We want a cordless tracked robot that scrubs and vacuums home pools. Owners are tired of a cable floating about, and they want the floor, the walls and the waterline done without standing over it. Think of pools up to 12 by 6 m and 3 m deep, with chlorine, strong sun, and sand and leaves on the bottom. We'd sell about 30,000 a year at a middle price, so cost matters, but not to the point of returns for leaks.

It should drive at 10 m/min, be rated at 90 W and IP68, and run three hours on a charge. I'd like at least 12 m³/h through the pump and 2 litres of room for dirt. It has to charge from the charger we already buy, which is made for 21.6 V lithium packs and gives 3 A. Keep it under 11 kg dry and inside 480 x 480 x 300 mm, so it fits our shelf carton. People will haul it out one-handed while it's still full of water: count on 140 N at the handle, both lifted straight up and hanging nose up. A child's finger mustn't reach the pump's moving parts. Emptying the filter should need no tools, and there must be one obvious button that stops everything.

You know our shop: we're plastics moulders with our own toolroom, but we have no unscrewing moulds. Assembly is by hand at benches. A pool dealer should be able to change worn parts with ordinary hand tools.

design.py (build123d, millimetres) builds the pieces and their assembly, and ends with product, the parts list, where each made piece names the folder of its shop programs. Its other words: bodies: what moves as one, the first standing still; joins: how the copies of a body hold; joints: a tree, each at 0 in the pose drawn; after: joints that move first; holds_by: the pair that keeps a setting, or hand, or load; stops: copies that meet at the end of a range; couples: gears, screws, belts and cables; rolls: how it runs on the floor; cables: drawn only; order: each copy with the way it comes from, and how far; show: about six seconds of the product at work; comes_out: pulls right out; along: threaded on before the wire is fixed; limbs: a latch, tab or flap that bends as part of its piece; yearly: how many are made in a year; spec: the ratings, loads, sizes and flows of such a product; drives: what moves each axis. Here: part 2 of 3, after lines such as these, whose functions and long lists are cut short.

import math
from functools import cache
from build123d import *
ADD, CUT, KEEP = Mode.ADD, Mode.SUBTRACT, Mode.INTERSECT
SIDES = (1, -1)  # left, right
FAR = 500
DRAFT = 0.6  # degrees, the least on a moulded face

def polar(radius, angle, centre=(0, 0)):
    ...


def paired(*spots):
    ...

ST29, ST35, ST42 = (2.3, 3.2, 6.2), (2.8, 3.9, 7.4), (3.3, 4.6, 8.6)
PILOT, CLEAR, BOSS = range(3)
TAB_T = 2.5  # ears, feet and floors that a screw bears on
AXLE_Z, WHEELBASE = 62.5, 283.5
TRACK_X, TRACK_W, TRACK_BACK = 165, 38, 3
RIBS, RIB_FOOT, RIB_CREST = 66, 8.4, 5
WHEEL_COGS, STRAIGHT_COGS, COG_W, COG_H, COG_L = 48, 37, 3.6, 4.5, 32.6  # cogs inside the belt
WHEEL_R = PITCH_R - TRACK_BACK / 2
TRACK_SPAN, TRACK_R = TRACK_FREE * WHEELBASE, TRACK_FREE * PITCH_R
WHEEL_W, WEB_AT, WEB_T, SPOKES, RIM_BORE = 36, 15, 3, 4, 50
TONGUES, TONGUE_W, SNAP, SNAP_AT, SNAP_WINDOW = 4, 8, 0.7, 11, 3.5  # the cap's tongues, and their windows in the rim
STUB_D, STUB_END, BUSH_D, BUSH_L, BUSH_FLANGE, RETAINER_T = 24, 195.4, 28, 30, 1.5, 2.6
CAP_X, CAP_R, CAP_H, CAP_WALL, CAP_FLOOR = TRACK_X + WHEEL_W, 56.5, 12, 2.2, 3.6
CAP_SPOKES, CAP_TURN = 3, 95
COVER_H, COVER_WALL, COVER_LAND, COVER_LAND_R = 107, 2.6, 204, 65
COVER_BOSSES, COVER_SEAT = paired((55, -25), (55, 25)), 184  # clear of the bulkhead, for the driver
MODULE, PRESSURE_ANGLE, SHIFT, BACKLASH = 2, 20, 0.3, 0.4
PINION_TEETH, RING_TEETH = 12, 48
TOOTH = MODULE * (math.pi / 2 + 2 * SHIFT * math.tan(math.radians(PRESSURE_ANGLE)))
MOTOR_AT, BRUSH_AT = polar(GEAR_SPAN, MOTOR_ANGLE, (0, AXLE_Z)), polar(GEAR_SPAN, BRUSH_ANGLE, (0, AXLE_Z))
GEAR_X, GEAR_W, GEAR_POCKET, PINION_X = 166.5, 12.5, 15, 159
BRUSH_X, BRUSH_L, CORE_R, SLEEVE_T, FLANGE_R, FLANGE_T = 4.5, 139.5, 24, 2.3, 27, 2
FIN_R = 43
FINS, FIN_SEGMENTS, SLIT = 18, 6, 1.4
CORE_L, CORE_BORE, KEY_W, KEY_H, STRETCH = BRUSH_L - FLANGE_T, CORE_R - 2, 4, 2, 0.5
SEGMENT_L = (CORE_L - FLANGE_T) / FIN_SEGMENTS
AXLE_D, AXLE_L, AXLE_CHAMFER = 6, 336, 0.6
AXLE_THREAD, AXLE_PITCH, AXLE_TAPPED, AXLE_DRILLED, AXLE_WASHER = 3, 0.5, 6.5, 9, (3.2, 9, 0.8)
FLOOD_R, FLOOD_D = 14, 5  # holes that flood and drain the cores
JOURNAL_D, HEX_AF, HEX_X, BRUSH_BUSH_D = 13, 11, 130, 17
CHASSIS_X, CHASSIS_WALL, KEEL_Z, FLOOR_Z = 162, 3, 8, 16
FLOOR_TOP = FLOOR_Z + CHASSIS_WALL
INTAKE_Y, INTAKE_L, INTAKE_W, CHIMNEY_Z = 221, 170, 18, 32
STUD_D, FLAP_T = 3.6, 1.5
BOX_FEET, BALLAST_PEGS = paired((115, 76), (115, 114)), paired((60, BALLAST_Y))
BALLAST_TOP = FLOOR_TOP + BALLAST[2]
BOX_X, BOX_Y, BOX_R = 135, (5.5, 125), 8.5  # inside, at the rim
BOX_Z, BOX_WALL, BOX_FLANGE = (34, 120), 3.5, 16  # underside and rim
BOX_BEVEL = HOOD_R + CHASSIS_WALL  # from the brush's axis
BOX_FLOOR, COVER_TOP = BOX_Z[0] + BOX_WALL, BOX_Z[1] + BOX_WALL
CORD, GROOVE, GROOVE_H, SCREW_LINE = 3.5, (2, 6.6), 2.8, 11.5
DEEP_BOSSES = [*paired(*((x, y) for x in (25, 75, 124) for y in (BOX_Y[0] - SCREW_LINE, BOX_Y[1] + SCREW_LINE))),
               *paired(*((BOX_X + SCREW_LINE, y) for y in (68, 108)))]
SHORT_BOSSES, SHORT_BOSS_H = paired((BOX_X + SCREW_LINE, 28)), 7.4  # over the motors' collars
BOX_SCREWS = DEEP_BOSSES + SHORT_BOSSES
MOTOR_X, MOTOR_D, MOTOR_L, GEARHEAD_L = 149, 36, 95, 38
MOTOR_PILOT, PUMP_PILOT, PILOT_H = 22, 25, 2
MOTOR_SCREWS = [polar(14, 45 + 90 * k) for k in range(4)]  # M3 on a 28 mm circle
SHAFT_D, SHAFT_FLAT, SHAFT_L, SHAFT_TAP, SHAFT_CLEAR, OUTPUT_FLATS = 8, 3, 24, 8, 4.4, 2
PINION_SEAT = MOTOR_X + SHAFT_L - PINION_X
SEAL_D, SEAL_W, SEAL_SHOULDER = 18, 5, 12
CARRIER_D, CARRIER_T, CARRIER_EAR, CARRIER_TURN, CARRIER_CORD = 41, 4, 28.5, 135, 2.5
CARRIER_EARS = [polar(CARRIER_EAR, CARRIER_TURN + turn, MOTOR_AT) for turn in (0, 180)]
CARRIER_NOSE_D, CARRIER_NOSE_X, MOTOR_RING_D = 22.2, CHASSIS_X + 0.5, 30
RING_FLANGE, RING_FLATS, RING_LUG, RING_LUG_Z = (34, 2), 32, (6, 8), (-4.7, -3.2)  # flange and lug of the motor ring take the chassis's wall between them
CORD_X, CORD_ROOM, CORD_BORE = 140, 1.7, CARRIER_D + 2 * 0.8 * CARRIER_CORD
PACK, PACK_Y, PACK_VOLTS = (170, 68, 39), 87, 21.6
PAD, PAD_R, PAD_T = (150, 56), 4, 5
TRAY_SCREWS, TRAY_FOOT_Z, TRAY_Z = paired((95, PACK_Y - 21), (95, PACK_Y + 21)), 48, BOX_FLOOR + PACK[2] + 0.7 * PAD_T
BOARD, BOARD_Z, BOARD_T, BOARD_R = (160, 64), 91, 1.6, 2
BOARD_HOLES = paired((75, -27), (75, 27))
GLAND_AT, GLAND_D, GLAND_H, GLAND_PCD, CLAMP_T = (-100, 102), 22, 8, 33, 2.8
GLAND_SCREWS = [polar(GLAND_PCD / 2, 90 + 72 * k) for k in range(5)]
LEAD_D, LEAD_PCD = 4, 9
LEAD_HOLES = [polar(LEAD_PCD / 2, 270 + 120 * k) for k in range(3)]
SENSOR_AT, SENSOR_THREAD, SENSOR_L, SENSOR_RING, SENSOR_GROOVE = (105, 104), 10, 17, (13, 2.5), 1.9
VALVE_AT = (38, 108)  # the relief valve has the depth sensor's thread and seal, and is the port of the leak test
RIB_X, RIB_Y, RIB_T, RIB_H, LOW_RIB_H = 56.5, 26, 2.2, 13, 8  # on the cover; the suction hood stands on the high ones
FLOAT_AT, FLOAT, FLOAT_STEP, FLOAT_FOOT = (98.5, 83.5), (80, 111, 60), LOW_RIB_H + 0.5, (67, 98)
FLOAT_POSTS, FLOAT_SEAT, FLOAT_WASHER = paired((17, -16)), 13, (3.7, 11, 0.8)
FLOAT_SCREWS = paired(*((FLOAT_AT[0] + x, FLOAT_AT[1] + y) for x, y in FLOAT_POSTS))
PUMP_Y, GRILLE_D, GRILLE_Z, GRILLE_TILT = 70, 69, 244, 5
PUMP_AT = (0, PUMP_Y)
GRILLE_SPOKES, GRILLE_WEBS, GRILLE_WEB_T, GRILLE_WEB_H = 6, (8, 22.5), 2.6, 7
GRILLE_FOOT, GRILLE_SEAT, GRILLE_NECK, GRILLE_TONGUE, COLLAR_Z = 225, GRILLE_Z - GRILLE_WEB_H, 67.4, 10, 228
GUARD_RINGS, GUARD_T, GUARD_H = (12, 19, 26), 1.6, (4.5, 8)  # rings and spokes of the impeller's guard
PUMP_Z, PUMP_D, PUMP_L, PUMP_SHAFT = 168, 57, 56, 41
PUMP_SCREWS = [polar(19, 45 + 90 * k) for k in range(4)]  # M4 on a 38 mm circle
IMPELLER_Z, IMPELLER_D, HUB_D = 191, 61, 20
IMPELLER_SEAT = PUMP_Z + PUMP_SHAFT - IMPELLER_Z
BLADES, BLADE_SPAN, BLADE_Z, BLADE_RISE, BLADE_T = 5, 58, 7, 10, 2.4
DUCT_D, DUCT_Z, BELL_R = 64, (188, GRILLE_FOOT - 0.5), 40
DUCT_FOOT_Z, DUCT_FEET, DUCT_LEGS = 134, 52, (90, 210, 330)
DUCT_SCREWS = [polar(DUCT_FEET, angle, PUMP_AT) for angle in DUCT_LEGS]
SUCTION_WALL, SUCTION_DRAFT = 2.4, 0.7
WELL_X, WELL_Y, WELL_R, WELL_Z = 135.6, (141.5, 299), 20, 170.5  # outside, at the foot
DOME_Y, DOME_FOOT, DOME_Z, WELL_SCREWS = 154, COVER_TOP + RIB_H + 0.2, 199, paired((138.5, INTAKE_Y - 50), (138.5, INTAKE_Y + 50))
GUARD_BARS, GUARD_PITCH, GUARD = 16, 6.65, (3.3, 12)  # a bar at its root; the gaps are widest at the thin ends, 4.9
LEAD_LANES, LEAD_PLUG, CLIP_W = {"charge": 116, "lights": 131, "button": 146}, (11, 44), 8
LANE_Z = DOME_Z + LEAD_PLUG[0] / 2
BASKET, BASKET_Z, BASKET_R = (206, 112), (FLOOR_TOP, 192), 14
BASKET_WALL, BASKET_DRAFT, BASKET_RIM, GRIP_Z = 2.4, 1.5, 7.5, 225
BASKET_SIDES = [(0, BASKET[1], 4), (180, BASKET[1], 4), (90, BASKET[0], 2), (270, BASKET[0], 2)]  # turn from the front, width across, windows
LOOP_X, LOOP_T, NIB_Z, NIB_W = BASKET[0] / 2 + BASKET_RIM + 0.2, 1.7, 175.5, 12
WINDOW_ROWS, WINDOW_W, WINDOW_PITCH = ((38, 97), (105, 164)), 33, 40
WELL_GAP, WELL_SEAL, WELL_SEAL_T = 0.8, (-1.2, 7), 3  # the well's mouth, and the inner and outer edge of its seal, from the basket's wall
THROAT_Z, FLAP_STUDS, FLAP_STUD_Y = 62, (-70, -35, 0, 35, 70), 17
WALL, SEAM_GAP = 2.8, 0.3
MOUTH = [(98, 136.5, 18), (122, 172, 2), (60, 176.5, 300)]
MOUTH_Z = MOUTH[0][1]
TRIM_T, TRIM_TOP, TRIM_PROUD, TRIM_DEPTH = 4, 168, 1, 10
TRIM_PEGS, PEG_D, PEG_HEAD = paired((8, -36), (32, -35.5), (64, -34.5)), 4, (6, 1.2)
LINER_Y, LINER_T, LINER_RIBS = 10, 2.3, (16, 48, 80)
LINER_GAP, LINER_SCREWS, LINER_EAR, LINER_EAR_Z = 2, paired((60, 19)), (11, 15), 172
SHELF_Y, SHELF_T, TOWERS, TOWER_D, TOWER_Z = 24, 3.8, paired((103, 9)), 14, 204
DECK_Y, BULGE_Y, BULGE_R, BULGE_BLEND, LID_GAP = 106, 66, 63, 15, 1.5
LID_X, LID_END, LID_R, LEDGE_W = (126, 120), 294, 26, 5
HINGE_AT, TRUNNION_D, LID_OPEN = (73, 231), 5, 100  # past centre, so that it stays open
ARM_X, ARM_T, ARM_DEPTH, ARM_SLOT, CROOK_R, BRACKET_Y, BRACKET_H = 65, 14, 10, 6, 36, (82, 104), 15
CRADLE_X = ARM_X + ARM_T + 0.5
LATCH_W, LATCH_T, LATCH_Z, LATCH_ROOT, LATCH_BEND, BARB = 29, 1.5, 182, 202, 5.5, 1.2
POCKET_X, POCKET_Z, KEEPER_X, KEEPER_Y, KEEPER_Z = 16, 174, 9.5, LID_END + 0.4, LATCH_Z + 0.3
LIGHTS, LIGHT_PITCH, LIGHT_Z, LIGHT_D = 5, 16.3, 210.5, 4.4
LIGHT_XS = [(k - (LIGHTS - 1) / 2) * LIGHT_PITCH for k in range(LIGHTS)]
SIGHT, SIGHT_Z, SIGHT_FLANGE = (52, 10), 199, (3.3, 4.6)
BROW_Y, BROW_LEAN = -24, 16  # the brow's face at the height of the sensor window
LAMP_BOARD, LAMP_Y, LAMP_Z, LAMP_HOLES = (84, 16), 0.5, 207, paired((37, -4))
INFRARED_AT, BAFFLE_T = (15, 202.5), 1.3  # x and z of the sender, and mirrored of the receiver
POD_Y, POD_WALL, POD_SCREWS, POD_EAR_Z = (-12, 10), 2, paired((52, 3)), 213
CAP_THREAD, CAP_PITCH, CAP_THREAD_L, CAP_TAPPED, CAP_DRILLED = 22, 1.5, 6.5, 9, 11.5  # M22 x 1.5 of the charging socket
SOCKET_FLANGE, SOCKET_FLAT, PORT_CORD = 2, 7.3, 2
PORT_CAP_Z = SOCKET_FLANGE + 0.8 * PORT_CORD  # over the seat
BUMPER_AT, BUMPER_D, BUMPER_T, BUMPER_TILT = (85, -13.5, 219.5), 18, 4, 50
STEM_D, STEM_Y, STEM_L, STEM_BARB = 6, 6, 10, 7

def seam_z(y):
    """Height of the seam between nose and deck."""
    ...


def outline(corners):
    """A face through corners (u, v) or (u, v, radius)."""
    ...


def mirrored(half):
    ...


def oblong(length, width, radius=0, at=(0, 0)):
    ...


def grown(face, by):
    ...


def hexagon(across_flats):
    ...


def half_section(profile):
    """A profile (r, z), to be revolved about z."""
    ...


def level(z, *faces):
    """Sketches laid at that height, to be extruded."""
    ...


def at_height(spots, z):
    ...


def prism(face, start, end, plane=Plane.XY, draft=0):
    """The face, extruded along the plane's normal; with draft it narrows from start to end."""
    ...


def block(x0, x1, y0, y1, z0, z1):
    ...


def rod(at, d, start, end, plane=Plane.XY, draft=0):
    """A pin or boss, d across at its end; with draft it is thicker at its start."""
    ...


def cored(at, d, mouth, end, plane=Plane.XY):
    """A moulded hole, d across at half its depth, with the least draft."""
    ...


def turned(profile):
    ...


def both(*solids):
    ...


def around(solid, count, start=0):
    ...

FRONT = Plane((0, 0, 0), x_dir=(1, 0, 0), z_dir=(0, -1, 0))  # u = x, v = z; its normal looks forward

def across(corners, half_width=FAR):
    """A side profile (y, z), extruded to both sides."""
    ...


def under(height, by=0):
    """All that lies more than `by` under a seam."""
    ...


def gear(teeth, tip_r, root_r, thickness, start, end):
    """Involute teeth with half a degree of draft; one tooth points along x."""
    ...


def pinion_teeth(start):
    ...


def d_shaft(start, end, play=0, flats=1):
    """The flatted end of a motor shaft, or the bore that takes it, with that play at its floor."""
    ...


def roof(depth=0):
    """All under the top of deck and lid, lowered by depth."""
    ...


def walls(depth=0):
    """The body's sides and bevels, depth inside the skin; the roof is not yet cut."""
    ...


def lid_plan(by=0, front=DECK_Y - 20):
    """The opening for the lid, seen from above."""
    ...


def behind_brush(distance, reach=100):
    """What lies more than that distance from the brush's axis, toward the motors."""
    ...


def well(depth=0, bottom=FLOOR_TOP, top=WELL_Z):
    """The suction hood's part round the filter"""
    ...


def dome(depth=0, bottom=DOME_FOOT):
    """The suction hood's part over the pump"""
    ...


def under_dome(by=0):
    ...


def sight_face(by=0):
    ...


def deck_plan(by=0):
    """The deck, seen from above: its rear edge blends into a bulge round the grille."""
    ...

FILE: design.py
def arm_slab():
    return prism(oblong(ARM_T + 0.4, FAR, at=(ARM_X + ARM_T / 2, 0)), 250, 180, draft=DRAFT)


def crook(by=0):
    """The room in a hinge arm for the deck's edge, which meets its front face at the end of the lid's swing"""
    (y, z), reach = HINGE_AT, CROOK_R + by
    return across([(y + 2.4 - by, z + 20), (y + 2.8 - by, z - reach, 2 + by), (y + reach, z - reach, reach - 5.5), (y + reach + 0.4, z + 20)])


def gooseneck():
    """The lid's hinge arm: a channel that reaches under the deck, and runs out in two ribs under the lid"""
    (y, z), reach = HINGE_AT, CROOK_R + ARM_DEPTH
    nose = [(y + 2.55, z + 3), (y + 2.6 - ARM_DEPTH, z + 3, 2.9), (y + 3 - ARM_DEPTH, z - reach, 6)]
    back = [(y + reach, z - reach, reach - 8), (y + reach + 0.5, z - 3, 4), (y + 120, z + 1), (y + 120, z + 15), (y + CROOK_R - 2, z + 15), (y + 10, z - 5)]
    slot = prism(oblong(ARM_SLOT + 0.4, FAR, at=(ARM_X + ARM_T / 2, 0)), 180, 250, draft=DRAFT) - [crook(2.6), block(0, FAR, 0, y + 5, z - 0.2, FAR)]
    return (across(nose + back) & arm_slab()).cut(slot, crook()) & roof(WALL / 2)


def make_lid():
    face, back, tip = LID_END - LATCH_T, LID_END + 0.2, LATCH_Z - 3.5
    with BuildPart() as lid:
        add((roof() & (lid_plan() - deck_plan(LID_GAP))) - roof(WALL))
        add(both(gooseneck(), rod(HINGE_AT, TRUNNION_D, CRADLE_X - 3, CRADLE_X + 4.5, Plane.YZ)))
        add(both(crook() & arm_slab()), mode=CUT)
        # catch at the tail, which a finger pushes forward
        barb = [(back, LATCH_Z), (KEEPER_Y + BARB, LATCH_Z), (KEEPER_Y + BARB, LATCH_Z - 0.6), (back - 0.2, tip)]
        tongue = outline([(face + 0.3, tip), (face - 0.3, LATCH_ROOT + 3), (LID_END - 0.03, LATCH_ROOT + 2), *barb])
        extrude(Plane.YZ * tongue, LATCH_W / 2, both=True)
    return lid.part


# ---------------------------------------------------------------- handle

def handle_trough(depth=0, top=200):
    """The mouth's floor and ends, drawn back; depth is measured outward."""
    (x0, z0, radius), (x1, z1, _) = MOUTH[:2]
    corners = mirrored([(x0, z0, radius), (x1 + (x1 - x0) * (top - z1) / (z1 - z0), top)])
    return prism(grown(outline(corners), depth), -60, 90, FRONT)


def liner_room(depth=0):
    floor = MOUTH_Z - 0.5 - depth
    return handle_trough(0.1 + depth) & across([(-90, floor), (LINER_Y - 3 + depth, floor, 14 + depth), (LINER_Y + 1.5 + depth, 210), (-90, 210)])


def make_liner():
    top = seam_z(LINER_Y + 1) - SHELF_T - LINER_GAP - 0.6
    rib = [(-27, MOUTH_Z - 1), (LINER_Y - 2, MOUTH_Z - 1, 14), (LINER_Y + 0.5, top), (LINER_Y - 2, top), (LINER_Y - 5.5, MOUTH_Z + 1.6, 12), (-25, MOUTH_Z + 1.6)]
    with BuildPart() as liner:
        add(liner_room(LINER_T) & under(seam_z, SHELF_T + LINER_GAP))
        add(walls(WALL + 0.3), mode=KEEP)
        add(liner_room(), mode=CUT)
        add(both(*(across(rib) & prism(oblong(2.1, 90, at=(x, 0)), MOUTH_Z - 2, top + 1, draft=DRAFT) for x in LINER_RIBS)))
        # ears, each with a notch in the wall above it, and holes for the trim's pegs
        extrude(level(LINER_EAR_Z - TAB_T, *(oblong(*LINER_EAR, 2, (x, y - 1.5)) for x, y in LINER_SCREWS)), TAB_T)
        extrude(level(LINER_EAR_Z, *(oblong(*LINER_EAR, at=(x, y - 6)) for x, y in LINER_SCREWS)), 18, mode=CUT)
        with Locations(*at_height(LINER_SCREWS, LINER_EAR_Z)):
            Hole(ST35[CLEAR] / 2, TAB_T + 1)
        with Locations(*at_height(TRIM_PEGS, MOUTH_Z)):
            Hole(PEG_D / 2, LINER_T + 2)
    return liner.part


def trim_body(staked):
    """Its pegs pass through the liner, and are staked with heat under it"""
    (head_d, head_h), d, under_liner = PEG_HEAD, PEG_D - 0.15, MOUTH_Z - 0.5 - LINER_T
    end = under_liner - head_h * (1 if staked else (head_d / d) ** 2)
    with BuildPart() as trim:
        add((handle_trough(-0.05) - handle_trough(-TRIM_T, 220)) & block(-FAR, FAR, -FAR, LINER_Y, 0, TRIM_TOP))
        add(Pos(0, -TRIM_PROUD, 0) * walls(), mode=KEEP)
        add(Pos(0, TRIM_DEPTH, 0) * walls(), mode=CUT)
        add([rod(at, d, MOUTH_Z + 1, end, draft=DRAFT) for at in TRIM_PEGS])
        if staked:
            add([rod(at, head_d, under_liner, end) for at in TRIM_PEGS])
    return trim.part


def make_trim():
    return trim_body(staked=True)


# ---------------------------------------------------------------- fittings of the deck

def make_bumper():
    tilt = Rot(BUMPER_TILT, 0, 0)
    with BuildPart() as bumper:
        with Locations(tilt):
            Cylinder(BUMPER_D / 2, BUMPER_T, align=(Align.CENTER, Align.CENTER, Align.MAX))
        fillet(bumper.edges().filter_by(GeomType.CIRCLE).sort_by(Axis.Z)[-1], 1)
        stem = turned([(0, 3.5), (STEM_D / 2, 3.5), (STEM_D / 2, -STEM_BARB), (STEM_D / 2 + 0.8, -STEM_BARB), (STEM_D / 2 - 0.5, -STEM_L), (0, -STEM_L)])
        add(Pos(0, STEM_Y) * stem - tilt * block(-20, 20, -20, 20, -1, 20))
    return bumper.part


def grille_key(play=0):
    """Keeps the grille's slanted face in line with the deck's"""
    return prism(oblong(2 + play, 3 + play, at=(GRILLE_D / 2 - 1.1, 0)), GRILLE_SEAT + 1 - GRILLE_FOOT, 1, draft=DRAFT)


def make_grille():
    """Snaps into the deck from above; a screwdriver under a web prises it out, and opens the way to the impeller's screw."""
    outer, neck, bore = GRILLE_D / 2, GRILLE_NECK / 2, DUCT_D / 2
    top, seat, catch = (z - GRILLE_FOOT for z in (GRILLE_Z, GRILLE_SEAT, COLLAR_Z))
    high, hub = top + 4, GRILLE_WEBS[0]
    with BuildPart() as grille:
        revolve(half_section([(bore, 0), (neck - 0.6, 0), (neck - 0.12, 1), (neck, seat), (outer + 0.1, seat), (outer - 0.1, high), (bore + 0.1, high), (bore - 0.15, seat)]))
        with PolarLocations(0, GRILLE_SPOKES):
            add(prism(oblong(outer - hub, GRILLE_WEB_T, at=((outer + hub) / 2 - 1, 0)), seat, high, draft=1))
        for radius in GRILLE_WEBS:
            with PolarLocations(radius * math.cos(math.pi / GRILLE_SPOKES), GRILLE_SPOKES, 180 / GRILLE_SPOKES):
                add(prism(oblong(GRILLE_WEB_T, radius + 1.4), seat, high, draft=1))
        split(bisect_by=Plane(Pos(0, 0, top) * Rot(GRILLE_TILT, 0, 0)), keep=Keep.BOTTOM)
        # a key, and two tongues whose barbs lean back by 45 degrees
        add(grille_key())
        barb = turned([(neck - 0.6, 0), (neck + 0.85, catch - 1), (neck + 0.85, catch - 0.65), (neck - 0.6, catch + 0.8)])
        with PolarLocations(0, 2, 90):
            add(barb & block(0, FAR, -GRILLE_TONGUE / 2 - 0.7, GRILLE_TONGUE / 2 + 0.7, -1, seat))
            add([prism(oblong(8, 1.8, at=(bore, side * (GRILLE_TONGUE / 2 + 0.9))), -1, seat - 1, draft=1) for side in SIDES], mode=CUT)
    return grille.part


def make_impeller_guard():
    """Black rings, bonded under the grille's spokes"""
    with BuildPart() as guard:
        for radius in GUARD_RINGS:
            revolve(half_section(Pos(radius, 0) * outline(mirrored([(GUARD_T / 2, 0), (GUARD_T / 2 - 0.08, GUARD_H[0])]))))
        with PolarLocations(0, GRILLE_SPOKES // 2, 0, 180):
            add(prism(oblong(DUCT_D - 0.6, GUARD_T + 0.2), 0, GUARD_H[1], draft=1))
    return guard.part


def make_port_cap():
    major, minor = CAP_THREAD / 2, (CAP_THREAD - CAP_PITCH) / 2
    skirt = [(major, 0), (13.5, 0), (13.5, SOCKET_FLANGE - PORT_CAP_Z), (14.5, SOCKET_FLANGE - PORT_CAP_Z)]  # seats when the ring is squeezed by 20%
    outside = [*skirt, (14.5, 0), (14.3, 10), (12.4, 11.5), (12, 20, 1), (2.2, 20), (2, 22.5), (0, 22.5)]
    inside = [(0, 18), (9.4, 18), (9.6, CAP_DRILLED), (minor, CAP_DRILLED), (minor, CAP_TAPPED), (major, CAP_TAPPED)]
    flutes = [(30, 14.8, 1.8, 12, 1), (14, 13.1, 3, 21, 12)]  # count, radius, diameter, top, bottom
    with BuildPart() as cap:
        revolve(half_section(outside + inside))
        for count, radius, d, top, bottom in flutes:
            with PolarLocations(radius, count):
                add(rod((0, 0), d, top, bottom, draft=1), mode=CUT)
    return cap.part


def make_light_pipe():
    length, flange, flange_t = 6, 3, 1.2
    with BuildPart() as pipe:
        revolve(half_section([(0, 0), (LIGHT_D / 2, 0, 0.8), (LIGHT_D / 2, -length), (flange, -length), (flange, -length - flange_t), (0, -length - flange_t)]))
    return pipe.part


def brow_layer(start, end):
    """A slice along the brow's leaning face, between two depths behind it."""
    return Pos(0, BROW_Y, SIGHT_Z) * Rot(-BROW_LEAN, 0, 0) * block(-60, 60, start, end, -30, 30)


def make_sensor_window():
    with BuildPart() as window:
        add(prism(sight_face(-0.05), 0, 40, FRONT) & brow_layer(1.3, SIGHT_FLANGE[0] + 0.3))
        add(prism(sight_face(1.5), 0, 40, FRONT) & brow_layer(*SIGHT_FLANGE))
    return window.part


def pod_room(depth=POD_WALL):
    length, height = (size + 2 * (POD_WALL + 0.7 - depth) for size in LAMP_BOARD)
    return prism(oblong(length, height, 4 - depth, (0, LAMP_Z)), -POD_Y[1], -POD_Y[0] - depth, FRONT, 1)


def pod_ear_holes():
    return [rod(at, ST29[CLEAR], POD_EAR_Z - TAB_T - 1, 260) for at in POD_SCREWS]


def make_light_pod():
    """Clear case of the light board, behind the brow"""
    posts = [(x, LAMP_Z + z) for x, z in LAMP_HOLES]
    with BuildPart() as pod:
        add(pod_room(0))
        ears = oblong(2 * POD_SCREWS[0][0] + 9, TAB_T + 0.16, at=(0, POD_EAR_Z - TAB_T / 2))
        extrude(FRONT.offset(-POD_Y[1]) * ears, 12, taper=DRAFT)
        add(pod_room(), mode=CUT)
        add([rod(at, ST29[BOSS], -POD_Y[0] - 1, -LAMP_Y, FRONT, 1) for at in posts])
        add([*(cored(at, ST29[PILOT], -LAMP_Y - 1, -POD_Y[0] - POD_WALL, FRONT) for at in posts), *pod_ear_holes()], mode=CUT)
    return pod.part


def make_light_baffle():
    """Black walls between the pod's front and the board: a cell for each light, the infrared sender and the receiver; z = 0 on the board"""
    (length, height), depth = LAMP_BOARD, LAMP_Y - POD_Y[0] - POD_WALL - 0.05
    with BuildPart() as baffle:
        with BuildSketch():
            Rectangle(length + 0.4, BAFFLE_T)
            with Locations(*((x + LIGHT_PITCH / 2, 0) for x in LIGHT_XS[:-1])):
                Rectangle(BAFFLE_T, height / 2 + 0.3, align=(Align.CENTER, Align.MIN))
            Rectangle(BAFFLE_T, height / 2 + 0.3, align=(Align.CENTER, Align.MAX))
        extrude(amount=depth, taper=DRAFT)
    return baffle.part


def make_potting():
    with BuildPart() as resin:
        add(pod_room() & block(-FAR, FAR, POD_Y[1] - 5, POD_Y[1], 0, FAR))
        add(rod((0, LAMP_Z), LEAD_D, -POD_Y[1] - 1, 0, FRONT), mode=CUT)
    return resin.part


def circuit_board(size, holes):
    with BuildPart() as board:
        with BuildSketch():
            RectangleRounded(*size, BOARD_R)
        extrude(amount=BOARD_T)
        with Locations(*holes):
            Hole(ST29[CLEAR] / 2)
    return board.part


def make_light_board():
    return circuit_board(LAMP_BOARD, LAMP_HOLES)


def make_main_board():
    return circuit_board(BOARD, BOARD_HOLES)


# ---------------------------------------------------------------- tracks and wheels; z points outward

def along_track(share):
    """The place at that share of a lap, on the middle of the belt's back, from the top of the front wheel; its z points out of the loop."""
    halves, run = divmod(share * (2 * STRAIGHT_COGS + WHEEL_COGS), STRAIGHT_COGS + WHEEL_COGS / 2)
    straight, turn = min(run, STRAIGHT_COGS), max(run - STRAIGHT_COGS, 0) * 360 / WHEEL_COGS
    return Rot(0, 0, 180 * halves) * Pos(TRACK_SPAN * (straight / STRAIGHT_COGS - 0.5), 0) * Rot(0, 0, -turn) * Pos(0, TRACK_R) * Rot(-90, 0, 0)


def make_track():
    cogs, half = 2 * STRAIGHT_COGS + WHEEL_COGS, TRACK_BACK / 2
    foot, crest = level(half - 0.4, oblong(RIB_FOOT, TRACK_W - 0.2)), level(AXLE_Z - TRACK_R - 0.05, oblong(RIB_CREST, TRACK_W - 1.2))
    rib = loft([foot, crest], ruled=True)
    cog = prism(oblong(COG_W, COG_L), 0.3 - half, -half - COG_H, draft=8)  # runs between the wheel's flange and its cap
    with BuildPart() as track:
        with BuildSketch():
            SlotCenterToCenter(TRACK_SPAN, 2 * TRACK_R + TRACK_BACK)
            SlotCenterToCenter(TRACK_SPAN, 2 * TRACK_R - TRACK_BACK, mode=CUT)
        extrude(amount=TRACK_W / 2, both=True)
        with Locations(*(along_track(k / RIBS) for k in range(RIBS))):
            add(rib)
        with Locations(*(along_track((k + 0.5) / cogs) for k in range(cogs))):
            add(cog)
    return track.part


def cogged_rim(less):
    """The wheel's outline, with a groove for each cog of the belt; the grooves lie behind the ring gear's teeth"""
    crest, root, step = WHEEL_R - less, WHEEL_R - COG_H - 0.2 - less, 360 / WHEEL_COGS
    mouth_w, floor_w = COG_W / 2 + 0.4 + less, COG_W / 2 - 0.6 + 0.9 * less
    flanks = [(crest, -mouth_w), (root, -floor_w), (root, floor_w), (crest, mouth_w)]
    return outline([polar(r, (k + 0.5) * step + math.degrees(side / r)) for k in range(WHEEL_COGS) for r, side in flanks])


def snap_window():
    """Through the wheel's rim, for a tongue of the cap"""
    return prism(oblong(TONGUE_W + 0.8, SNAP_WINDOW + 0.3, at=(0, WHEEL_W - SNAP_AT - SNAP_WINDOW / 2)), WHEEL_R + 1, RIM_BORE - 1, Plane.YZ, 1)


def wheel(geared):
    hub_r, web_top = BUSH_D / 2 + 2.6, WEB_AT + WEB_T
    with BuildPart() as part:
        loft([level(2, cogged_rim(0.04)), level(WHEEL_W, cogged_rim(0.36))], ruled=True)
        Cylinder(WHEEL_R, 2.5, align=(Align.CENTER, Align.CENTER, Align.MIN))
        # outer hollow, and the windows that the cap snaps into
        hollow = [(0, web_top), (RIM_BORE - 0.2, web_top), (RIM_BORE, WHEEL_W - 0.6), (RIM_BORE + 0.4, WHEEL_W), (0, WHEEL_W)]
        revolve(half_section(hollow), mode=CUT)
        with PolarLocations(0, TONGUES):
            add(snap_window(), mode=CUT)
        # inner hollow; in a front wheel it is the ring gear
        if geared:
            pitch_r = MODULE * RING_TEETH / 2
            add(gear(RING_TEETH, pitch_r + MODULE * (1.25 + SHIFT) + 0.1, pitch_r - 0.55 * MODULE + 0.1, TOOTH + BACKLASH / 2 + 0.05, -0.5, WEB_AT), mode=CUT)
        else:
            add(rod((0, 0), 2 * RIM_BORE - 0.4, -1, WEB_AT, draft=1), mode=CUT)
        # hub, ribbed spokes, and the seat of the bush
        revolve(half_section([(0, 0), (hub_r - 0.2, 0), (hub_r, WEB_AT), (hub_r, web_top), (hub_r - 0.2, BUSH_L), (0, BUSH_L)]))
        ribs = [prism(oblong(RIM_BORE - 18, 1.8, at=((RIM_BORE + 9) / 2, y)), web_top - 1, web_top + 8, draft=1) for y in (-6, 6)]
        window = prism([(12, 12, 4), (42, 12, 5), (31, 31, 40), (12, 42, 5)], WEB_AT - 1, web_top + 1) - rod((0, 0), 2 * hub_r + 6, 0, WHEEL_W)
        with PolarLocations(0, SPOKES):
            add(ribs)
            add(window, mode=CUT)
        revolve(half_section([(0, -1), (BUSH_D / 2 + 1.5, -1), (BUSH_D / 2, 0.5), (BUSH_D / 2 - 0.3, BUSH_L + 1), (0, BUSH_L + 1)]), mode=CUT)
    return part.part


def make_drive_wheel():
    return wheel(geared=True)


def make_idler_wheel():
    return wheel(geared=False)


def make_wheel_bush():
    """0.4 free on the stub, 0.08 tight in the wheel; its flange and the retainer hold it even if that grip is lost"""
    outer, bore = BUSH_D / 2 + 0.04, STUB_D / 2 + 0.2
    flange = [(bore + 0.5, -BUSH_FLANGE), (outer + 2.4, -BUSH_FLANGE), (outer + 2.4, 0), (outer, 0)]
    with BuildPart() as bush:
        revolve(half_section([*flange, (outer - 0.28, BUSH_L - 0.5), (outer - 0.7, BUSH_L), (bore - 0.29, BUSH_L), (bore, -1)]))
    return bush.part


def make_retainer():
    """A disc with a spigot that centres it in the stub"""
    spigot = STUB_D / 2 - 2.5
    with BuildPart() as disc:
        Cylinder(BUSH_D / 2 + 2, RETAINER_T, align=(Align.CENTER, Align.CENTER, Align.MIN))
        fillet(disc.edges().sort_by(Axis.Z)[-1], 1)
        revolve(half_section([(spigot - 2.1, 0), (spigot - 2, -2), (spigot - 0.4, -2), (spigot, 0)]))
        Hole(ST42[CLEAR] / 2)
    return disc.part


def cap_dome(depth=0):
    """The wheel cap's face with its three forked spokes, lowered by depth."""
    fork = grown(outline([(24, -5), (58, -13), (58, 13), (24, 5)]), 6)
    gap = grown(outline([(23, -8), (44, -42), (64, -20), (64, 20), (44, 42), (23, 8)]), 5.5)
    dome = turned([(0, CAP_H), (24, CAP_H, 60), (52, 4.6, 8), (CAP_R, 2.2, 1.2), (CAP_R + 0.2, -8), (0, -8)])
    forks, gaps = (prism(plan, CAP_H + 0.5, CAP_FLOOR, draft=36) for plan in (fork, gap))
    gaps &= rod((0, 0), 88, CAP_H + 1, CAP_FLOOR - 1, draft=50)
    return Pos(0, 0, -depth) * dome.cut(*around(forks, CAP_SPOKES, CAP_TURN), *around(gaps, CAP_SPOKES, CAP_TURN - 180 / CAP_SPOKES))


def pry_notch():
    """Under the cap's rim, for a screwdriver"""
    return prism(oblong(8, 8, 1, (CAP_R, 0)), -1, 1, draft=3).rotate(Axis.Z, 180 / TONGUES)


def make_wheel_cap():
    """Its rim is the wheel's outer flange, and covers the belt's cogs by 4 mm."""
    neck, bore, tip = RIM_BORE - 0.15, RIM_BORE - 2.1, 0.3 - SNAP_AT - SNAP_WINDOW
    barb = [(neck - 0.6, tip), (neck + SNAP, tip + 2.4), (neck + SNAP, -SNAP_AT - 0.35), (neck - 0.12, -SNAP_AT + 0.03)]
    with BuildPart() as cap:
        add(cap_dome())
        split(bisect_by=Plane.XY)
        # a spigot in four arcs, and between them four tongues whose barbs lean back by 25 degrees
        revolve(half_section([(0, 1), (0, -4), (neck - 0.5, -4), (neck - 0.04, -3), (neck, 0), (neck, 1)]))
        with PolarLocations(0, TONGUES):
            add(block(bore - 2, CAP_R, -TONGUE_W / 2 - 2, TONGUE_W / 2 + 2, -5, 0), mode=CUT)
            add(turned([(bore - 1, 1), (bore - 1, tip), *barb, (neck, 0), (neck, 1)]) & prism(oblong(20, TONGUE_W + 0.3, at=(neck, 0)), 1, tip - 1, draft=DRAFT))
        add([cap_dome(CAP_WALL) & rod((0, 0), 2 * bore - 0.2, -5, CAP_H, draft=DRAFT), rod((0, 0), 2 * bore - 0.02, tip - 1, -4.5, draft=DRAFT), pry_notch()], mode=CUT)
    return cap.part


def cover_face(depth=0):
    """The side cover's face, lowered by depth: a crowned panel with bevelled edges, and a flat land round each wheel; z = 0 on its seats."""
    land, half = COVER_LAND - COVER_SEAT, COVER_H / 2
    panel = [(half - 1.5, land), (half - 7.5, land + 3.5, 6), (0, land + 6.5, 600)]
    crown = across([(half + 3, -20), (half + 3, land), *panel, *((-y, *rest) for y, *rest in panel[1::-1]), (-half - 3, land), (-half - 3, -20)], WHEELBASE / 2)
    return Pos(0, 0, -depth) * crown.cut(*(rod(at, 2 * COVER_LAND_R, land + 8, land + 0.2, draft=62) for at in paired((WHEELBASE / 2, 0))))


def make_side_cover():
    under_land, rail = COVER_LAND - COVER_SEAT - COVER_WALL, WHEEL_R - COG_H - 1 - COVER_WALL / 2
    with BuildPart() as cover:
        with BuildSketch(Plane.XY.offset(under_land - 4)):
            Rectangle(WHEELBASE - 54, COVER_H)
            with Locations(*paired((WHEELBASE / 2, 0))):
                Circle(WHEEL_R + 1, mode=CUT)
        extrude(amount=20)
        add(cover_face(), mode=KEEP)
        add(cover_face(COVER_WALL), mode=CUT)
        # rails that bear the belt's cogs, and bosses
        add([prism(oblong(WHEELBASE - 66, COVER_WALL, at=(0, side * rail)), under_land + 2, TRACK_X + 11 - COVER_SEAT, draft=DRAFT) for side in SIDES])
        with Locations(*COVER_BOSSES):
            add(rod((0, 0), ST42[BOSS], under_land + 6, 0, draft=DRAFT))
            add(cored((0, 0), ST42[PILOT], -1, under_land + 4.5), mode=CUT)
    return cover.part


def shaft_bore(seat, play=0.02, flats=1):
    """Takes a motor's flatted shaft up to its end, with a lead-in and the hole of the screw that holds it."""
    return [d_shaft(-1, seat, play, flats), rod((0, 0), SHAFT_CLEAR, 0, seat + 10), rod((0, 0), SHAFT_D, -1, 0.5, draft=45)]


def make_drive_pinion():
    """Pressed on two flats, tightest at the web that brings the torque; they bear about 15 MPa at the rated torque and 30 at the current limit"""
    start = GEAR_X - PINION_X
    with BuildPart() as pinion:
        add(pinion_teeth(start))
        add(rod((0, 0), GEAR_POCKET + 1, start - 1, PINION_SEAT, draft=DRAFT), mode=CUT)
        add(rod((0, 0), GEAR_POCKET, start + GEAR_W + 1, PINION_SEAT + TAB_T, draft=1), mode=CUT)
        add(rod((0, 0), SHAFT_D + 5, PINION_SEAT + 1, 0, draft=DRAFT))
        add(shaft_bore(PINION_SEAT, -0.1, OUTPUT_FLATS), mode=CUT)
    return pinion.part


# ---------------------------------------------------------------- brush; z points outward

def make_brush_pinion():
    """Pinion, journal and hexagon in one, bored for the axle; z = 0 at the hexagon's end"""
    start, journal = GEAR_X - HEX_X, BRUSH_X + BRUSH_L - HEX_X
    with BuildPart() as pinion:
        add(pinion_teeth(start), rotation=(0, 0, 180 / PINION_TEETH))
        add(rod((0, 0), JOURNAL_D + 3, start + 1, start - 2.2, draft=1))
        add(rod((0, 0), JOURNAL_D - 0.42, start, journal, draft=DRAFT))
        add(prism(hexagon(HEX_AF), journal, 0, draft=DRAFT))
        add(rod((0, 0), GEAR_POCKET, start + GEAR_W + 1, start + 1, draft=1), mode=CUT)
        add([rod((0, 0), AXLE_D + 0.2, -1, start + 2, draft=DRAFT), rod((0, 0), AXLE_D + 0.8, -1, 0.5, draft=45)], mode=CUT)
    return pinion.part


def make_brush_bush():
    """Lightly pressed, and shut in by the pinion's collar; z = 0 on the chassis's side"""
    end, outer, bore = BRUSH_X + BRUSH_L + 0.3 - CHASSIS_X, BRUSH_BUSH_D / 2 + 0.04, JOURNAL_D / 2 + 0.12
    flange = [(bore + 0.5, FLANGE_T), (outer + 2.5, FLANGE_T), (outer + 2.5, 0), (outer + 0.19, 0)]
    with BuildPart() as bush:
        revolve(half_section([*flange, (outer + 0.01, end + 0.6), (outer - 0.6, end), (bore - 0.19, end), (bore, FLANGE_T - 0.5)]))
    return bush.part

def core_room():
    """The inside of the brush core, with a hub for the axle and two ribs that drive it"""
    hub, floor, hub_top = AXLE_D / 2 + 2.1, 2.6, 12
    room = turned([(hub + 0.2, floor), (CORE_BORE - 1.2, floor), (CORE_BORE, CORE_L), (CORE_BORE, CORE_L + 40), (0, CORE_L + 40), (0, hub_top), (hub, hub_top)])
    ribs = around(prism(oblong(10, 4.2, at=(CORE_BORE + 1, 0)), FLANGE_T, CORE_L - 1, draft=0.5), 2, 90)
    return room.cut(*ribs) + [rod((0, 0), AXLE_D + 0.2, 0, hub_top + 1), *around(rod((FLOOD_R, 0), FLOOD_D, 0, floor + 1), 2)]


def make_brush_core():
    with BuildPart() as core:
        revolve(half_section([(0, 0), (FLANGE_R, 0), (FLANGE_R, FLANGE_T), (CORE_R, FLANGE_T), (CORE_R, CORE_L), (0, CORE_L)]))
        chamfer(core.edges().sort_by(Axis.Z)[-1], 0.6)
        extrude(level(FLANGE_T, oblong(KEY_H + 1, KEY_W, at=(CORE_R + (KEY_H - 1) / 2, 0))), CORE_L - FLANGE_T - 1)  # key for the sleeve
        add(core_room(), mode=CUT)
    return core.part


def make_brush_end():
    """Slips over the core's ribs and the pinion's hexagon, and is shut in by the bush; z = 0 on the core's end."""
    depth, hub = BRUSH_X + CORE_L - HEX_X, HEX_AF / 2 + 2.7
    spigot = [(CORE_BORE - 0.22, 0), (CORE_BORE - 0.3, -7.4), (CORE_BORE - 0.8, -8), (CORE_BORE - 2.2, -8), (CORE_BORE - 2.4, 0)]
    with BuildPart() as end:
        revolve(half_section([(0, FLANGE_T), (FLANGE_R, FLANGE_T), (FLANGE_R, 0), *spigot, (hub + 0.2, 0), (hub, -depth), (0, -depth)]))
        with PolarLocations(CORE_BORE, 2, 90):  # slots for the core's ribs
            add(prism(oblong(8, 2.8), -9, 0, draft=1), mode=CUT)
        with PolarLocations(FLOOD_R, 2):
            Hole(FLOOD_D / 2, FLANGE_T + 1)
        add([prism(hexagon(HEX_AF + 0.2), FLANGE_T, -depth - 1, draft=DRAFT), rod((0, 0), HEX_AF + 0.5, FLANGE_T + 1, FLANGE_T - 1, draft=45)], mode=CUT)
    return end.part


def make_brush_sleeve():
    """One of the six finned rings that lie end to end on a core."""
    skin = CORE_R + SLEEVE_T
    fin = [(skin - 0.5, -1), (FIN_R, -0.6), (FIN_R, 0.6), (skin - 0.5, 1)]
    with BuildPart() as sleeve:
        with BuildSketch():
            Circle(skin)
            with Locations((skin, 0)):  # a ridge over the key takes the place of one fin
                RectangleRounded(4.4, KEY_W + 4.4, 1.5)
            Circle(CORE_R - STRETCH, mode=CUT)
            with Locations((CORE_R, 0)):
                Rectangle(2 * KEY_H, KEY_W, mode=CUT)
        extrude(amount=SEGMENT_L)
        with PolarLocations(0, FINS - 1, 360 / FINS, 360 - 360 / FINS):
            add(prism(fin, SLIT / 2, SEGMENT_L - SLIT / 2, draft=0.5))
    return sleeve.part


def make_brush_spacer():
    half, bore, web = BRUSH_X - 0.15, AXLE_D / 2 + 0.1, 1.2
    face = [(bore + 1.8, half), (bore + 1.9, web), (6.4, web), (6.5, half), (7.9, half)]
    with BuildPart() as spacer:
        revolve(half_section([(bore, half), *face, (8, 0), *((r, -z) for r, z in face[::-1]), (bore + 0.1, -half)]))
    return spacer.part


def make_brush_axle():
    with BuildPart() as axle:
        Cylinder(AXLE_D / 2, AXLE_L)
        chamfer(axle.edges().filter_by(GeomType.CIRCLE), AXLE_CHAMFER)
        end, major, minor = AXLE_L / 2, AXLE_THREAD / 2, (AXLE_THREAD - AXLE_PITCH) / 2
        hole = [(0, end), (major, end), (major, end - AXLE_TAPPED), (minor, end - AXLE_TAPPED), (minor, end - AXLE_DRILLED + 0.75), (0, end - AXLE_DRILLED)]
        for side in SIDES:
            revolve(half_section([(r, side * z) for r, z in hole]), mode=CUT)
    return axle.part


# ---------------------------------------------------------------- sealed box

def rim(by):
    """The box's outline, so far outside its mouth."""
    return oblong(2 * (BOX_X + by), BOX_Y[1] - BOX_Y[0] + 2 * by, BOX_R + by, (0, sum(BOX_Y) / 2))


def box_body(depth=0):
    """A drafted tub whose front is bevelled to clear the brush hood."""
    return prism(rim(BOX_WALL - depth), BOX_Z[1], BOX_Z[0] + depth, draft=0.7) & behind_brush(BOX_BEVEL + depth, 200)


def motor_port():
    """The stepped hole in the box's left end, with its lead-in, and the pilots beside it."""
    return [rod(MOTOR_AT, CARRIER_D + 0.1, MOTOR_X, BOX_X - 8, Plane.YZ, DRAFT),
            rod(MOTOR_AT, CORD_BORE - 0.04, MOTOR_X + 1, CORD_X - CORD_ROOM, Plane.YZ, DRAFT),
            rod(MOTOR_AT, CORD_BORE, MOTOR_X + 1, MOTOR_X - 1, Plane.YZ, 25),
            *(cored(at, ST35[PILOT], MOTOR_X + 1, MOTOR_X - 11, Plane.YZ) for at in CARRIER_EARS)]


def boss_pad():
    """Under the flange at the left end: the foot of the short boss."""
    (x, y), depth = SHORT_BOSSES[0], 4
    section = oblong(ST35[BOSS] + 0.4, depth, 1, (y, BOX_Z[1] - SHORT_BOSS_H + depth / 2))
    return prism(section, BOX_X + 1, x + ST35[BOSS] / 2, Plane.YZ, DRAFT)


def make_box():
    top, seat = BOX_Z[1], BOX_Z[1] - GROOVE_H
    with BuildPart() as box:
        add(box_body())
        split(bisect_by=Plane.XY.offset(seat), keep=Keep.BOTTOM)
        # flange, and the groove of the gasket
        extrude(level(seat, rim(BOX_FLANGE)), -3)
        extrude(level(seat, rim(GROOVE[1] + 2)), GROOVE_H)
        extrude(level(seat, rim(GROOVE[1]).cut(rim(GROOVE[0])).face()), GROOVE_H, mode=CUT)
        # bosses for the cover's screws, collars for the motors, feet
        add([rod(at, ST35[BOSS], top, top - 14, draft=DRAFT) for at in DEEP_BOSSES])
        add([*both(boss_pad()), *(rod(at, ST35[BOSS], seat - 1, top, draft=DRAFT) for at in SHORT_BOSSES)])
        collar = rod(MOTOR_AT, CORD_BORE + 4.8, BOX_X - 4, MOTOR_X, Plane.YZ, DRAFT)
        add(both(collar, *(rod(at, ST35[BOSS] + 0.4, BOX_X - 2, MOTOR_X, Plane.YZ, DRAFT) for at in CARRIER_EARS)))
        add([rod(at, ST42[BOSS], BOX_Z[0] + 1, BALLAST_TOP, draft=1) for at in BOX_FEET + BALLAST_PEGS])
        add(box_body(BOX_WALL), mode=CUT)
        # inside: posts for the tray, and ribs that the pack lies between
        add([rod(at, ST35[BOSS], BOX_FLOOR - 1, TRAY_FOOT_Z, draft=1) for at in TRAY_SCREWS])
        extrude(level(BOX_FLOOR - 1, oblong(PACK[0], 2, at=(0, PACK_Y - PACK[1] / 2 - 1.2))), 10, taper=1)
        extrude(level(BOX_FLOOR - 1, *(oblong(2.2, 4.6, at=at) for at in paired((PACK[0] / 4, PACK_Y + PACK[1] / 2 + 2.4)))), 21, taper=0.7)
        add(both(*motor_port()), mode=CUT)
        pilots = [(DEEP_BOSSES, ST35, top + 1, top - 15), (SHORT_BOSSES, ST35, top + 1, top - SHORT_BOSS_H - 1),
                  (TRAY_SCREWS, ST35, TRAY_FOOT_Z + 1, BOX_FLOOR - 0.8), (BOX_FEET, ST42, BALLAST_TOP - 1, BOX_FLOOR - 1.9)]
        add([cored(at, size[PILOT], start, end) for spots, size, start, end in pilots for at in spots], mode=CUT)
        add([cored(at, ST42[CLEAR], BALLAST_TOP - 1, BOX_Z[0]) for at in BALLAST_PEGS], mode=CUT)
    return box.part


def make_gasket():
    path = rim(sum(GROOVE) / 2).outer_wire()
    with BuildPart() as gasket:
        with BuildSketch(Plane(path @ 0, z_dir=path % 0)):
            Circle(CORD / 2)
        sweep(path=path)
    return gasket.part


def turret(depth=0):
    """Stands on the cover, round the pump motor."""
    return rod(PUMP_AT, PUMP_D + 1 + 2 * (BOX_WALL - depth), BOX_Z[1] - (1 if depth else 0), PUMP_Z + BOX_WALL - depth, draft=1)


def make_box_cover():
    seal_z, gland_top = PUMP_Z + BOX_WALL, COVER_TOP + GLAND_H
    seal_top = seal_z + 2 * SEAL_W + 0.5
    gland_screws = [(GLAND_AT[0] + x, GLAND_AT[1] + y) for x, y in GLAND_SCREWS]
    posts = [(DUCT_SCREWS, ST35, DUCT_FOOT_Z), (gland_screws, ST29, gland_top), (FLOAT_SCREWS, ST35, COVER_TOP + FLOAT_SEAT)]
    with BuildPart() as cover:
        extrude(level(BOX_Z[1], rim(BOX_FLANGE)), BOX_WALL)
        extrude(level(BOX_Z[1], rim(-0.3).cut(rim(-2.3)).face()), -3)  # spigot
        add(turret())
        # ribs against the water's pressure
        front, rear, flange = BOX_Y[0] - 2, BOX_Y[1] + 3, BOX_Y[1] + BOX_FLANGE - 0.2
        extrude(level(COVER_TOP - 1, *(oblong(2 * BOX_X, RIB_T, at=(0, y)) for y in (front, rear))), LOW_RIB_H + 1, taper=1)
        extrude(level(COVER_TOP - 1, *(oblong(RIB_T, rear - front, at=at) for at in paired((BOX_X - 1, (front + rear) / 2)))), LOW_RIB_H + 0.5, taper=1)
        extrude(level(COVER_TOP - 1, oblong(2 * BOX_X - 2, RIB_T + 0.2, at=(0, RIB_Y))), RIB_H + 0.9, taper=1)
        extrude(level(COVER_TOP - 1, *(oblong(RIB_T + 0.2, flange - front, at=at) for at in paired((RIB_X, (front + flange) / 2)))), RIB_H + 1, taper=1)
        # collars for the shaft seals and the lead seal; posts for the duct, the lead clamp and the floats
        add(rod(PUMP_AT, PUMP_PILOT + 3.5, seal_z - 1, seal_z + 2))
        add([rod(PUMP_AT, SEAL_D + 5, seal_z - 1, seal_top, draft=1), rod(GLAND_AT, GLAND_D + 5.6, COVER_TOP - 1, gland_top, draft=1)])
        add([rod(at, size[BOSS], COVER_TOP - 1, top, draft=1) for spots, size, top in posts for at in spots])
        add([turret(BOX_WALL), rod(PUMP_AT, PUMP_PILOT + 0.15, PUMP_Z - 1, PUMP_Z + PILOT_H + 0.1)], mode=CUT)
        add([cored(at, size[PILOT], top + 1, COVER_TOP - 0.7) for spots, size, top in posts for at in spots], mode=CUT)
        add([cored(PUMP_AT, SEAL_D - 0.1, seal_top + 0.5, seal_z), rod(PUMP_AT, SEAL_D, seal_top + 0.5, seal_top - 0.8, draft=30)], mode=CUT)
        add(cored(GLAND_AT, GLAND_D, gland_top + 1, COVER_TOP), mode=CUT)
        holes = [([PUMP_AT], seal_z, SEAL_SHOULDER), ([(x, PUMP_Y + y) for x, y in PUMP_SCREWS], seal_z, 4.3), ([GLAND_AT], COVER_TOP, LEAD_PCD + LEAD_D + 2),
                 ([SENSOR_AT, VALVE_AT], COVER_TOP, SENSOR_THREAD + 0.2), (BOX_SCREWS, COVER_TOP, ST35[CLEAR])]
        for spots, top, d in holes:
            with Locations(*at_height(spots, top - BOX_WALL / 2)):
                Hole(d / 2, BOX_WALL)
    return cover.part


def make_seal_carrier():
    """Holds a gearmotor and its lip seal, and plugs into the box; z = 0 on the motor's face."""
    step, end, top = CORD_X + CORD_ROOM - MOTOR_X, BOX_X - 1 - MOTOR_X, CARRIER_T + SEAL_W + 0.3
    nose, tip = CARRIER_NOSE_D / 2, CARRIER_NOSE_X - MOTOR_X
    bore, shoulder, seat, seal = MOTOR_D / 2 + 0.2, CORD_BORE / 2, CARRIER_D / 2, SEAL_D / 2
    with BuildPart() as carrier:
        with BuildSketch():
            Circle(shoulder + 2.4)
            SlotCenterToCenter(2 * CARRIER_EAR, 9)
            with Locations(*paired((CARRIER_EAR, 0))):
                Circle(ST35[CLEAR] / 2, mode=CUT)
            with Locations(*MOTOR_SCREWS):
                Circle(3.2 / 2, mode=CUT)
            Circle(SEAL_SHOULDER / 2, mode=CUT)
        extrude(amount=CARRIER_T)
        Hole((MOTOR_PILOT + 0.15) / 2, PILOT_H + 0.1)
        revolve(half_section([(bore, 0), (shoulder - 0.15, 0), (shoulder - 0.25, step), (seat, step), (seat - 0.07, end + 0.7), (seat - 0.7, end), (bore + 0.15, end)]))
        outside = [(nose + 0.06, CARRIER_T), (nose - 0.03, tip - 0.5), (nose - 0.4, tip)]
        revolve(half_section([(seal, CARRIER_T), *outside, (seal + 0.4, tip), (seal + 0.35, top), (seal, top - 0.7)]))
    return carrier.part


def make_motor_ring():
    """Centres a seal carrier's nose in the chassis's wall, which so takes the pinion's tooth load beside the ring gear; z = 0 on the wall's outer face."""
    outer, bore = MOTOR_RING_D / 2, CARRIER_NOSE_D / 2 + 0.03
    (flange_d, flange_t), (foot, back) = RING_FLANGE, RING_LUG_Z
    with BuildPart() as collar:
        with BuildSketch():
            Circle(flange_d / 2)
            Rectangle(RING_FLATS, 2 * flange_d, mode=KEEP)
        extrude(amount=flange_t, taper=1)
        revolve(half_section([(0, foot), (outer - 0.6, foot), (outer + 0.01, back), (outer + 0.045, 0), (0, 0)]))
        revolve(half_section([(0, foot), (bore + 0.5, foot), (bore + 0.05, foot + 0.6), (bore - 0.02, flange_t), (0, flange_t)]), mode=CUT)
        # its lug goes in through the wall's open slot, and a spanner on the flats turns it half round
        add(prism(oblong(*RING_LUG, 1, (outer, 0)), back, foot, draft=1))
    return collar.part


def tray_hat(depth=0):
    """The tray's section, from its underside up by depth."""
    side, foot, toe = PACK[0] / 2 + 0.3 + depth, TRAY_FOOT_Z + depth, TRAY_SCREWS[0][0] + 6.6
    return prism(mirrored([(toe, 20), (toe, foot), (side + 0.8, foot, 3.5 - depth), (side, TRAY_Z + depth, 1 + depth)]), -BOARD[1], BOARD[1], FRONT)


def make_tray():
    """Clamps the pack and carries the main board; y = 0 over the pack's middle."""
    with BuildPart() as tray:
        extrude(level(TRAY_FOOT_Z, oblong(FAR, BOARD[1] + 1)), BOARD_Z - TRAY_FOOT_Z, taper=1)
        add(tray_hat(TAB_T) - tray_hat(), mode=KEEP)
        extrude(level(TRAY_Z + 1, *(oblong(2 * BOARD_HOLES[0][0] - 12, 1.6, at=(0, y)) for y in (-18, 18))), TAB_T + 2, taper=1)
        with Locations(*BOARD_HOLES):
            add(rod((0, 0), ST29[BOSS], TRAY_Z + 1, BOARD_Z, draft=1))
            add(cored((0, 0), ST29[PILOT], BOARD_Z + 1, TRAY_Z + 1.5), mode=CUT)
        with GridLocations(0, 16, 1, 2):  # props under the board's middle
            add(rod((0, 0), 3.6, TRAY_Z + 1, BOARD_Z, draft=1))
        with Locations(*((x, y - PACK_Y, TRAY_FOOT_Z) for x, y in TRAY_SCREWS)):
            Hole(ST35[CLEAR] / 2, TAB_T + 1)
    return tray.part


def make_pack_pad():
    with BuildPart() as pad:
        with BuildSketch():
            RectangleRounded(*PAD, PAD_R)
        extrude(amount=PAD_T)
    return pad.part


def make_lead_seal():
    with BuildPart() as plug:
        with BuildSketch():
            Circle(GLAND_D / 2 + 0.1)
        extrude(amount=GLAND_H + 1)
        with Locations(*LEAD_HOLES):
            Hole(0.9 * LEAD_D / 2)
    return plug.part


def make_lead_clamp():
    with BuildPart() as clamp:
        with BuildSketch():
            Circle(GLAND_PCD / 2 + 4.5)
            Circle((LEAD_PCD + LEAD_D) / 2 + 1, mode=CUT)
        extrude(amount=CLAMP_T)
        with Locations(*GLAND_SCREWS):
            Hole(ST29[CLEAR] / 2)
    return clamp.part


def float_bay():
    """Under a float: room for the lead clamp, or the depth sensor."""
    return prism(oblong(48, 96, 22, (0, GLAND_AT[1] - FLOAT_AT[1] + 24)), -1, GLAND_H + 7, draft=1)


def make_float():
    with BuildPart() as foam:
        with BuildSketch(Plane.XY.offset(FLOAT_STEP)):
            RectangleRounded(*FLOAT[:2], 6)
        extrude(amount=FLOAT[2] - FLOAT_STEP, taper=1)
        fillet(foam.edges().group_by(Axis.Z)[-1], 3)
        add(prism(oblong(*FLOAT_FOOT, 5, (0, (FLOAT_FOOT[1] - FLOAT[1]) / 2 + 0.3)), FLOAT_STEP, 0, draft=1))  # stands between the cover's ribs
        add([float_bay(), rod((0, GLAND_AT[1] - FLOAT_AT[1]), GLAND_D, FLOAT[2] + 1, FLOAT_STEP, draft=1)], mode=CUT)
        with Locations(*FLOAT_POSTS):
            Hole((ST35[BOSS] + 0.6) / 2)
            add(rod((0, 0), FLOAT_WASHER[1] + 2, FLOAT[2] + 1, FLOAT_SEAT, draft=1), mode=CUT)
    return foam.part


# ---------------------------------------------------------------- pump

def blade(low, high, radii=(HUB_D / 2 - 1, IMPELLER_D / 2)):
    """A helical band between two heights over the blade's underside."""
    def section(share):
        z, corners = BLADE_Z + BLADE_RISE * (1 - share), ((radii[0], low), (radii[1], low), (radii[1], high), (radii[0], high))
        return Wire.make_polygon([Vector(*polar(r, BLADE_SPAN * share), z + h) for r, h in corners])

    return Solid.make_loft([section(k / 6) for k in range(7)])


def make_impeller():
    seat, hub, boss, skirt = IMPELLER_SEAT, HUB_D / 2, SHAFT_D / 2 + 2.1, BLADE_Z - 2
    underside = [(0, 0), (boss, 0), (boss + 0.2, seat), (hub - 1.9, seat), (hub - 1.7, skirt)]
    band = turned([(hub - 0.6, skirt + 0.5), (hub + 0.1, skirt + 0.5), (hub + 0.26, seat + 2), (hub - 0.6, seat + 2)])
    with BuildPart() as impeller:
        revolve(half_section([*underside, (hub, skirt), (hub - 0.17, seat + TAB_T, 0.8), (0, seat + TAB_T)]))
        with PolarLocations(0, BLADES):
            add(blade(0, BLADE_T))
            add(band & blade(-20, BLADE_T / 2, (hub - 2, hub + 2)))  # under a blade the hub's draft runs the other way
        add(shaft_bore(seat), mode=CUT)
    return impeller.part


def duct_bore(depth=0):
    low, high = DUCT_Z
    return [(BELL_R + depth / 2, low + depth), (DUCT_D / 2 + 0.4 + depth, low + 3 + depth * 0.8, 7 - depth), (DUCT_D / 2 + depth, high)]


def duct_leg():
    low, foot, toe = DUCT_Z[0], DUCT_FOOT_Z, DUCT_FEET + 5
    outside = [(BELL_R - 2, low + 1), (BELL_R - 2, low + 2.8), (BELL_R + 3.8, low + 2.8, 2), (BELL_R + 4.8, foot + TAB_T), (toe, foot + TAB_T)]
    inside = [(toe, foot), (BELL_R + 2.3, foot), (BELL_R + 1.3, low + 0.1), (BELL_R, low + 0.1)]
    return prism(outside + inside, -10, 10, FRONT) & across(mirrored([(8, foot - 1), (6.5, low + 4)]))


def make_duct():
    with BuildPart() as duct:
        revolve(half_section([(BELL_R + 1.1, DUCT_Z[0]), *duct_bore(2.2), *duct_bore()[::-1]]))
        with PolarLocations(0, len(DUCT_LEGS), DUCT_LEGS[0]):
            add(duct_leg())
            with Locations((DUCT_FEET, 0, DUCT_FOOT_Z)):
                Hole(ST35[CLEAR] / 2, TAB_T + 1)
    return duct.part


def make_suction_hood():
    """Joins the filter to the pump, so that the pump draws through the intake and not through the shell's vents and seams."""
    r, root = LEAD_PLUG[0] / 2, DOME_Z - 1 - LANE_Z
    finger = [(r, root), (r + 1.3, root), (r + 1.1, 4), (r + 0.3, 4), (r - 0.35, 2.5), (r - 0.35, 2.05), (r, 1)]
    with BuildPart() as hood:
        add([well(), dome(), *(rod(at, ST35[BOSS], FLOOR_TOP, FLOOR_TOP + 14, draft=1) for at in WELL_SCREWS)])
        add([well(SUCTION_WALL, FLOOR_TOP - 1), dome(SUCTION_WALL, FLOOR_TOP - 1), under_dome()], mode=CUT)
        add([cored(at, ST35[PILOT], FLOOR_TOP - 1, FLOOR_TOP + 11.6) for at in WELL_SCREWS], mode=CUT)
        # bars keep fingers from the impeller when the basket is out
        with GridLocations(GUARD_PITCH, 0, GUARD_BARS, 1):
            add(prism(oblong(*GUARD, at=(0, DOME_Y - GUARD[1] / 2 - 1)), DOME_Z - SUCTION_WALL / 2, COVER_TOP + 0.5, draft=DRAFT))
        # the duct passes through the dome, and the basket through the well's mouth
        with Locations((*PUMP_AT, DOME_Z)):
            Hole(DUCT_D / 2 + 3, SUCTION_WALL + 1)
        add(Pos(0, INTAKE_Y) * basket_body(WELL_GAP, WELL_Z + 1, WELL_Z - SUCTION_WALL - 1), mode=CUT)
        # a clip for the plug of each lead
        add([across([(y + side * u, LANE_Z + v) for u, v in finger], CLIP_W / 2) for y in LEAD_LANES.values() for side in SIDES])
    return hood.part


# ---------------------------------------------------------------- filter and flaps; y = 0 over the intake

def basket_size(z, by=0):
    """Length, width and corner radius at that height, so far outside the basket's walls."""
    by -= (BASKET_Z[1] - z) * math.tan(math.radians(BASKET_DRAFT))
    return BASKET[0] + 2 * by, BASKET[1] + 2 * by, BASKET_R + by


def basket_body(by=0, top=BASKET_Z[1], bottom=BASKET_Z[0]):
    """The basket's tapered form, so far outside its walls."""
    return prism(oblong(*basket_size(top, by)), top, bottom, draft=BASKET_DRAFT)


def basket_windows(turn, width, count):
    windows = [oblong(WINDOW_W, high - low, 3, ((k - (count - 1) / 2) * WINDOW_PITCH, (low + high) / 2)) for k in range(count) for low, high in WINDOW_ROWS]
    return [prism(window, width / 2 - 9, 180, FRONT).rotate(Axis.Z, turn) for window in windows]


def throat(depth=0):
    """Stands in the basket over the chassis's chimney, and carries the flap."""
    plan = oblong(INTAKE_L + 6 + 2 * depth, INTAKE_W + 17 + 2 * depth, 5 + depth, (0, 5.5))
    return prism(plan, BASKET_Z[0] - 0.5 + depth / 2, THROAT_Z - BASKET_WALL + depth, draft=1)


def make_basket():
    low, high = BASKET_Z
    wall, tip = BASKET[0] / 2 - 1.5, LOOP_X + LOOP_T
    nib = [(wall, NIB_Z), (tip, NIB_Z), (tip, NIB_Z + 0.6), (LOOP_X - 0.4, NIB_Z + 3.8), (wall, NIB_Z + 3.8)]
    with BuildPart() as basket:
        add(basket_body())
        extrude(level(high, oblong(BASKET[0] + 2 * BASKET_RIM, BASKET[1] + 2 * BASKET_RIM, BASKET_R + BASKET_RIM)), -TAB_T)
        add(basket_body(-BASKET_WALL, high + 1, low + BASKET_WALL), mode=CUT)
        add([window for side in BASKET_SIDES for window in basket_windows(*side)], mode=CUT)
        add(both(prism(nib, -NIB_W / 2, NIB_W / 2, FRONT)))
        add(throat(BASKET_WALL))
        add(throat(), mode=CUT)
        with BuildSketch(Plane.XY.offset(THROAT_Z)):
            RectangleRounded(INTAKE_L - 2, INTAKE_W, 4)
            with Locations(*((x, FLAP_STUD_Y) for x in FLAP_STUDS)):
                Circle(STUD_D / 2)
        extrude(amount=-5, mode=CUT)
    return basket.part


def mesh_size(count):
    return count * WINDOW_PITCH + 2, WINDOW_ROWS[1][1] - WINDOW_ROWS[0][0] + 10
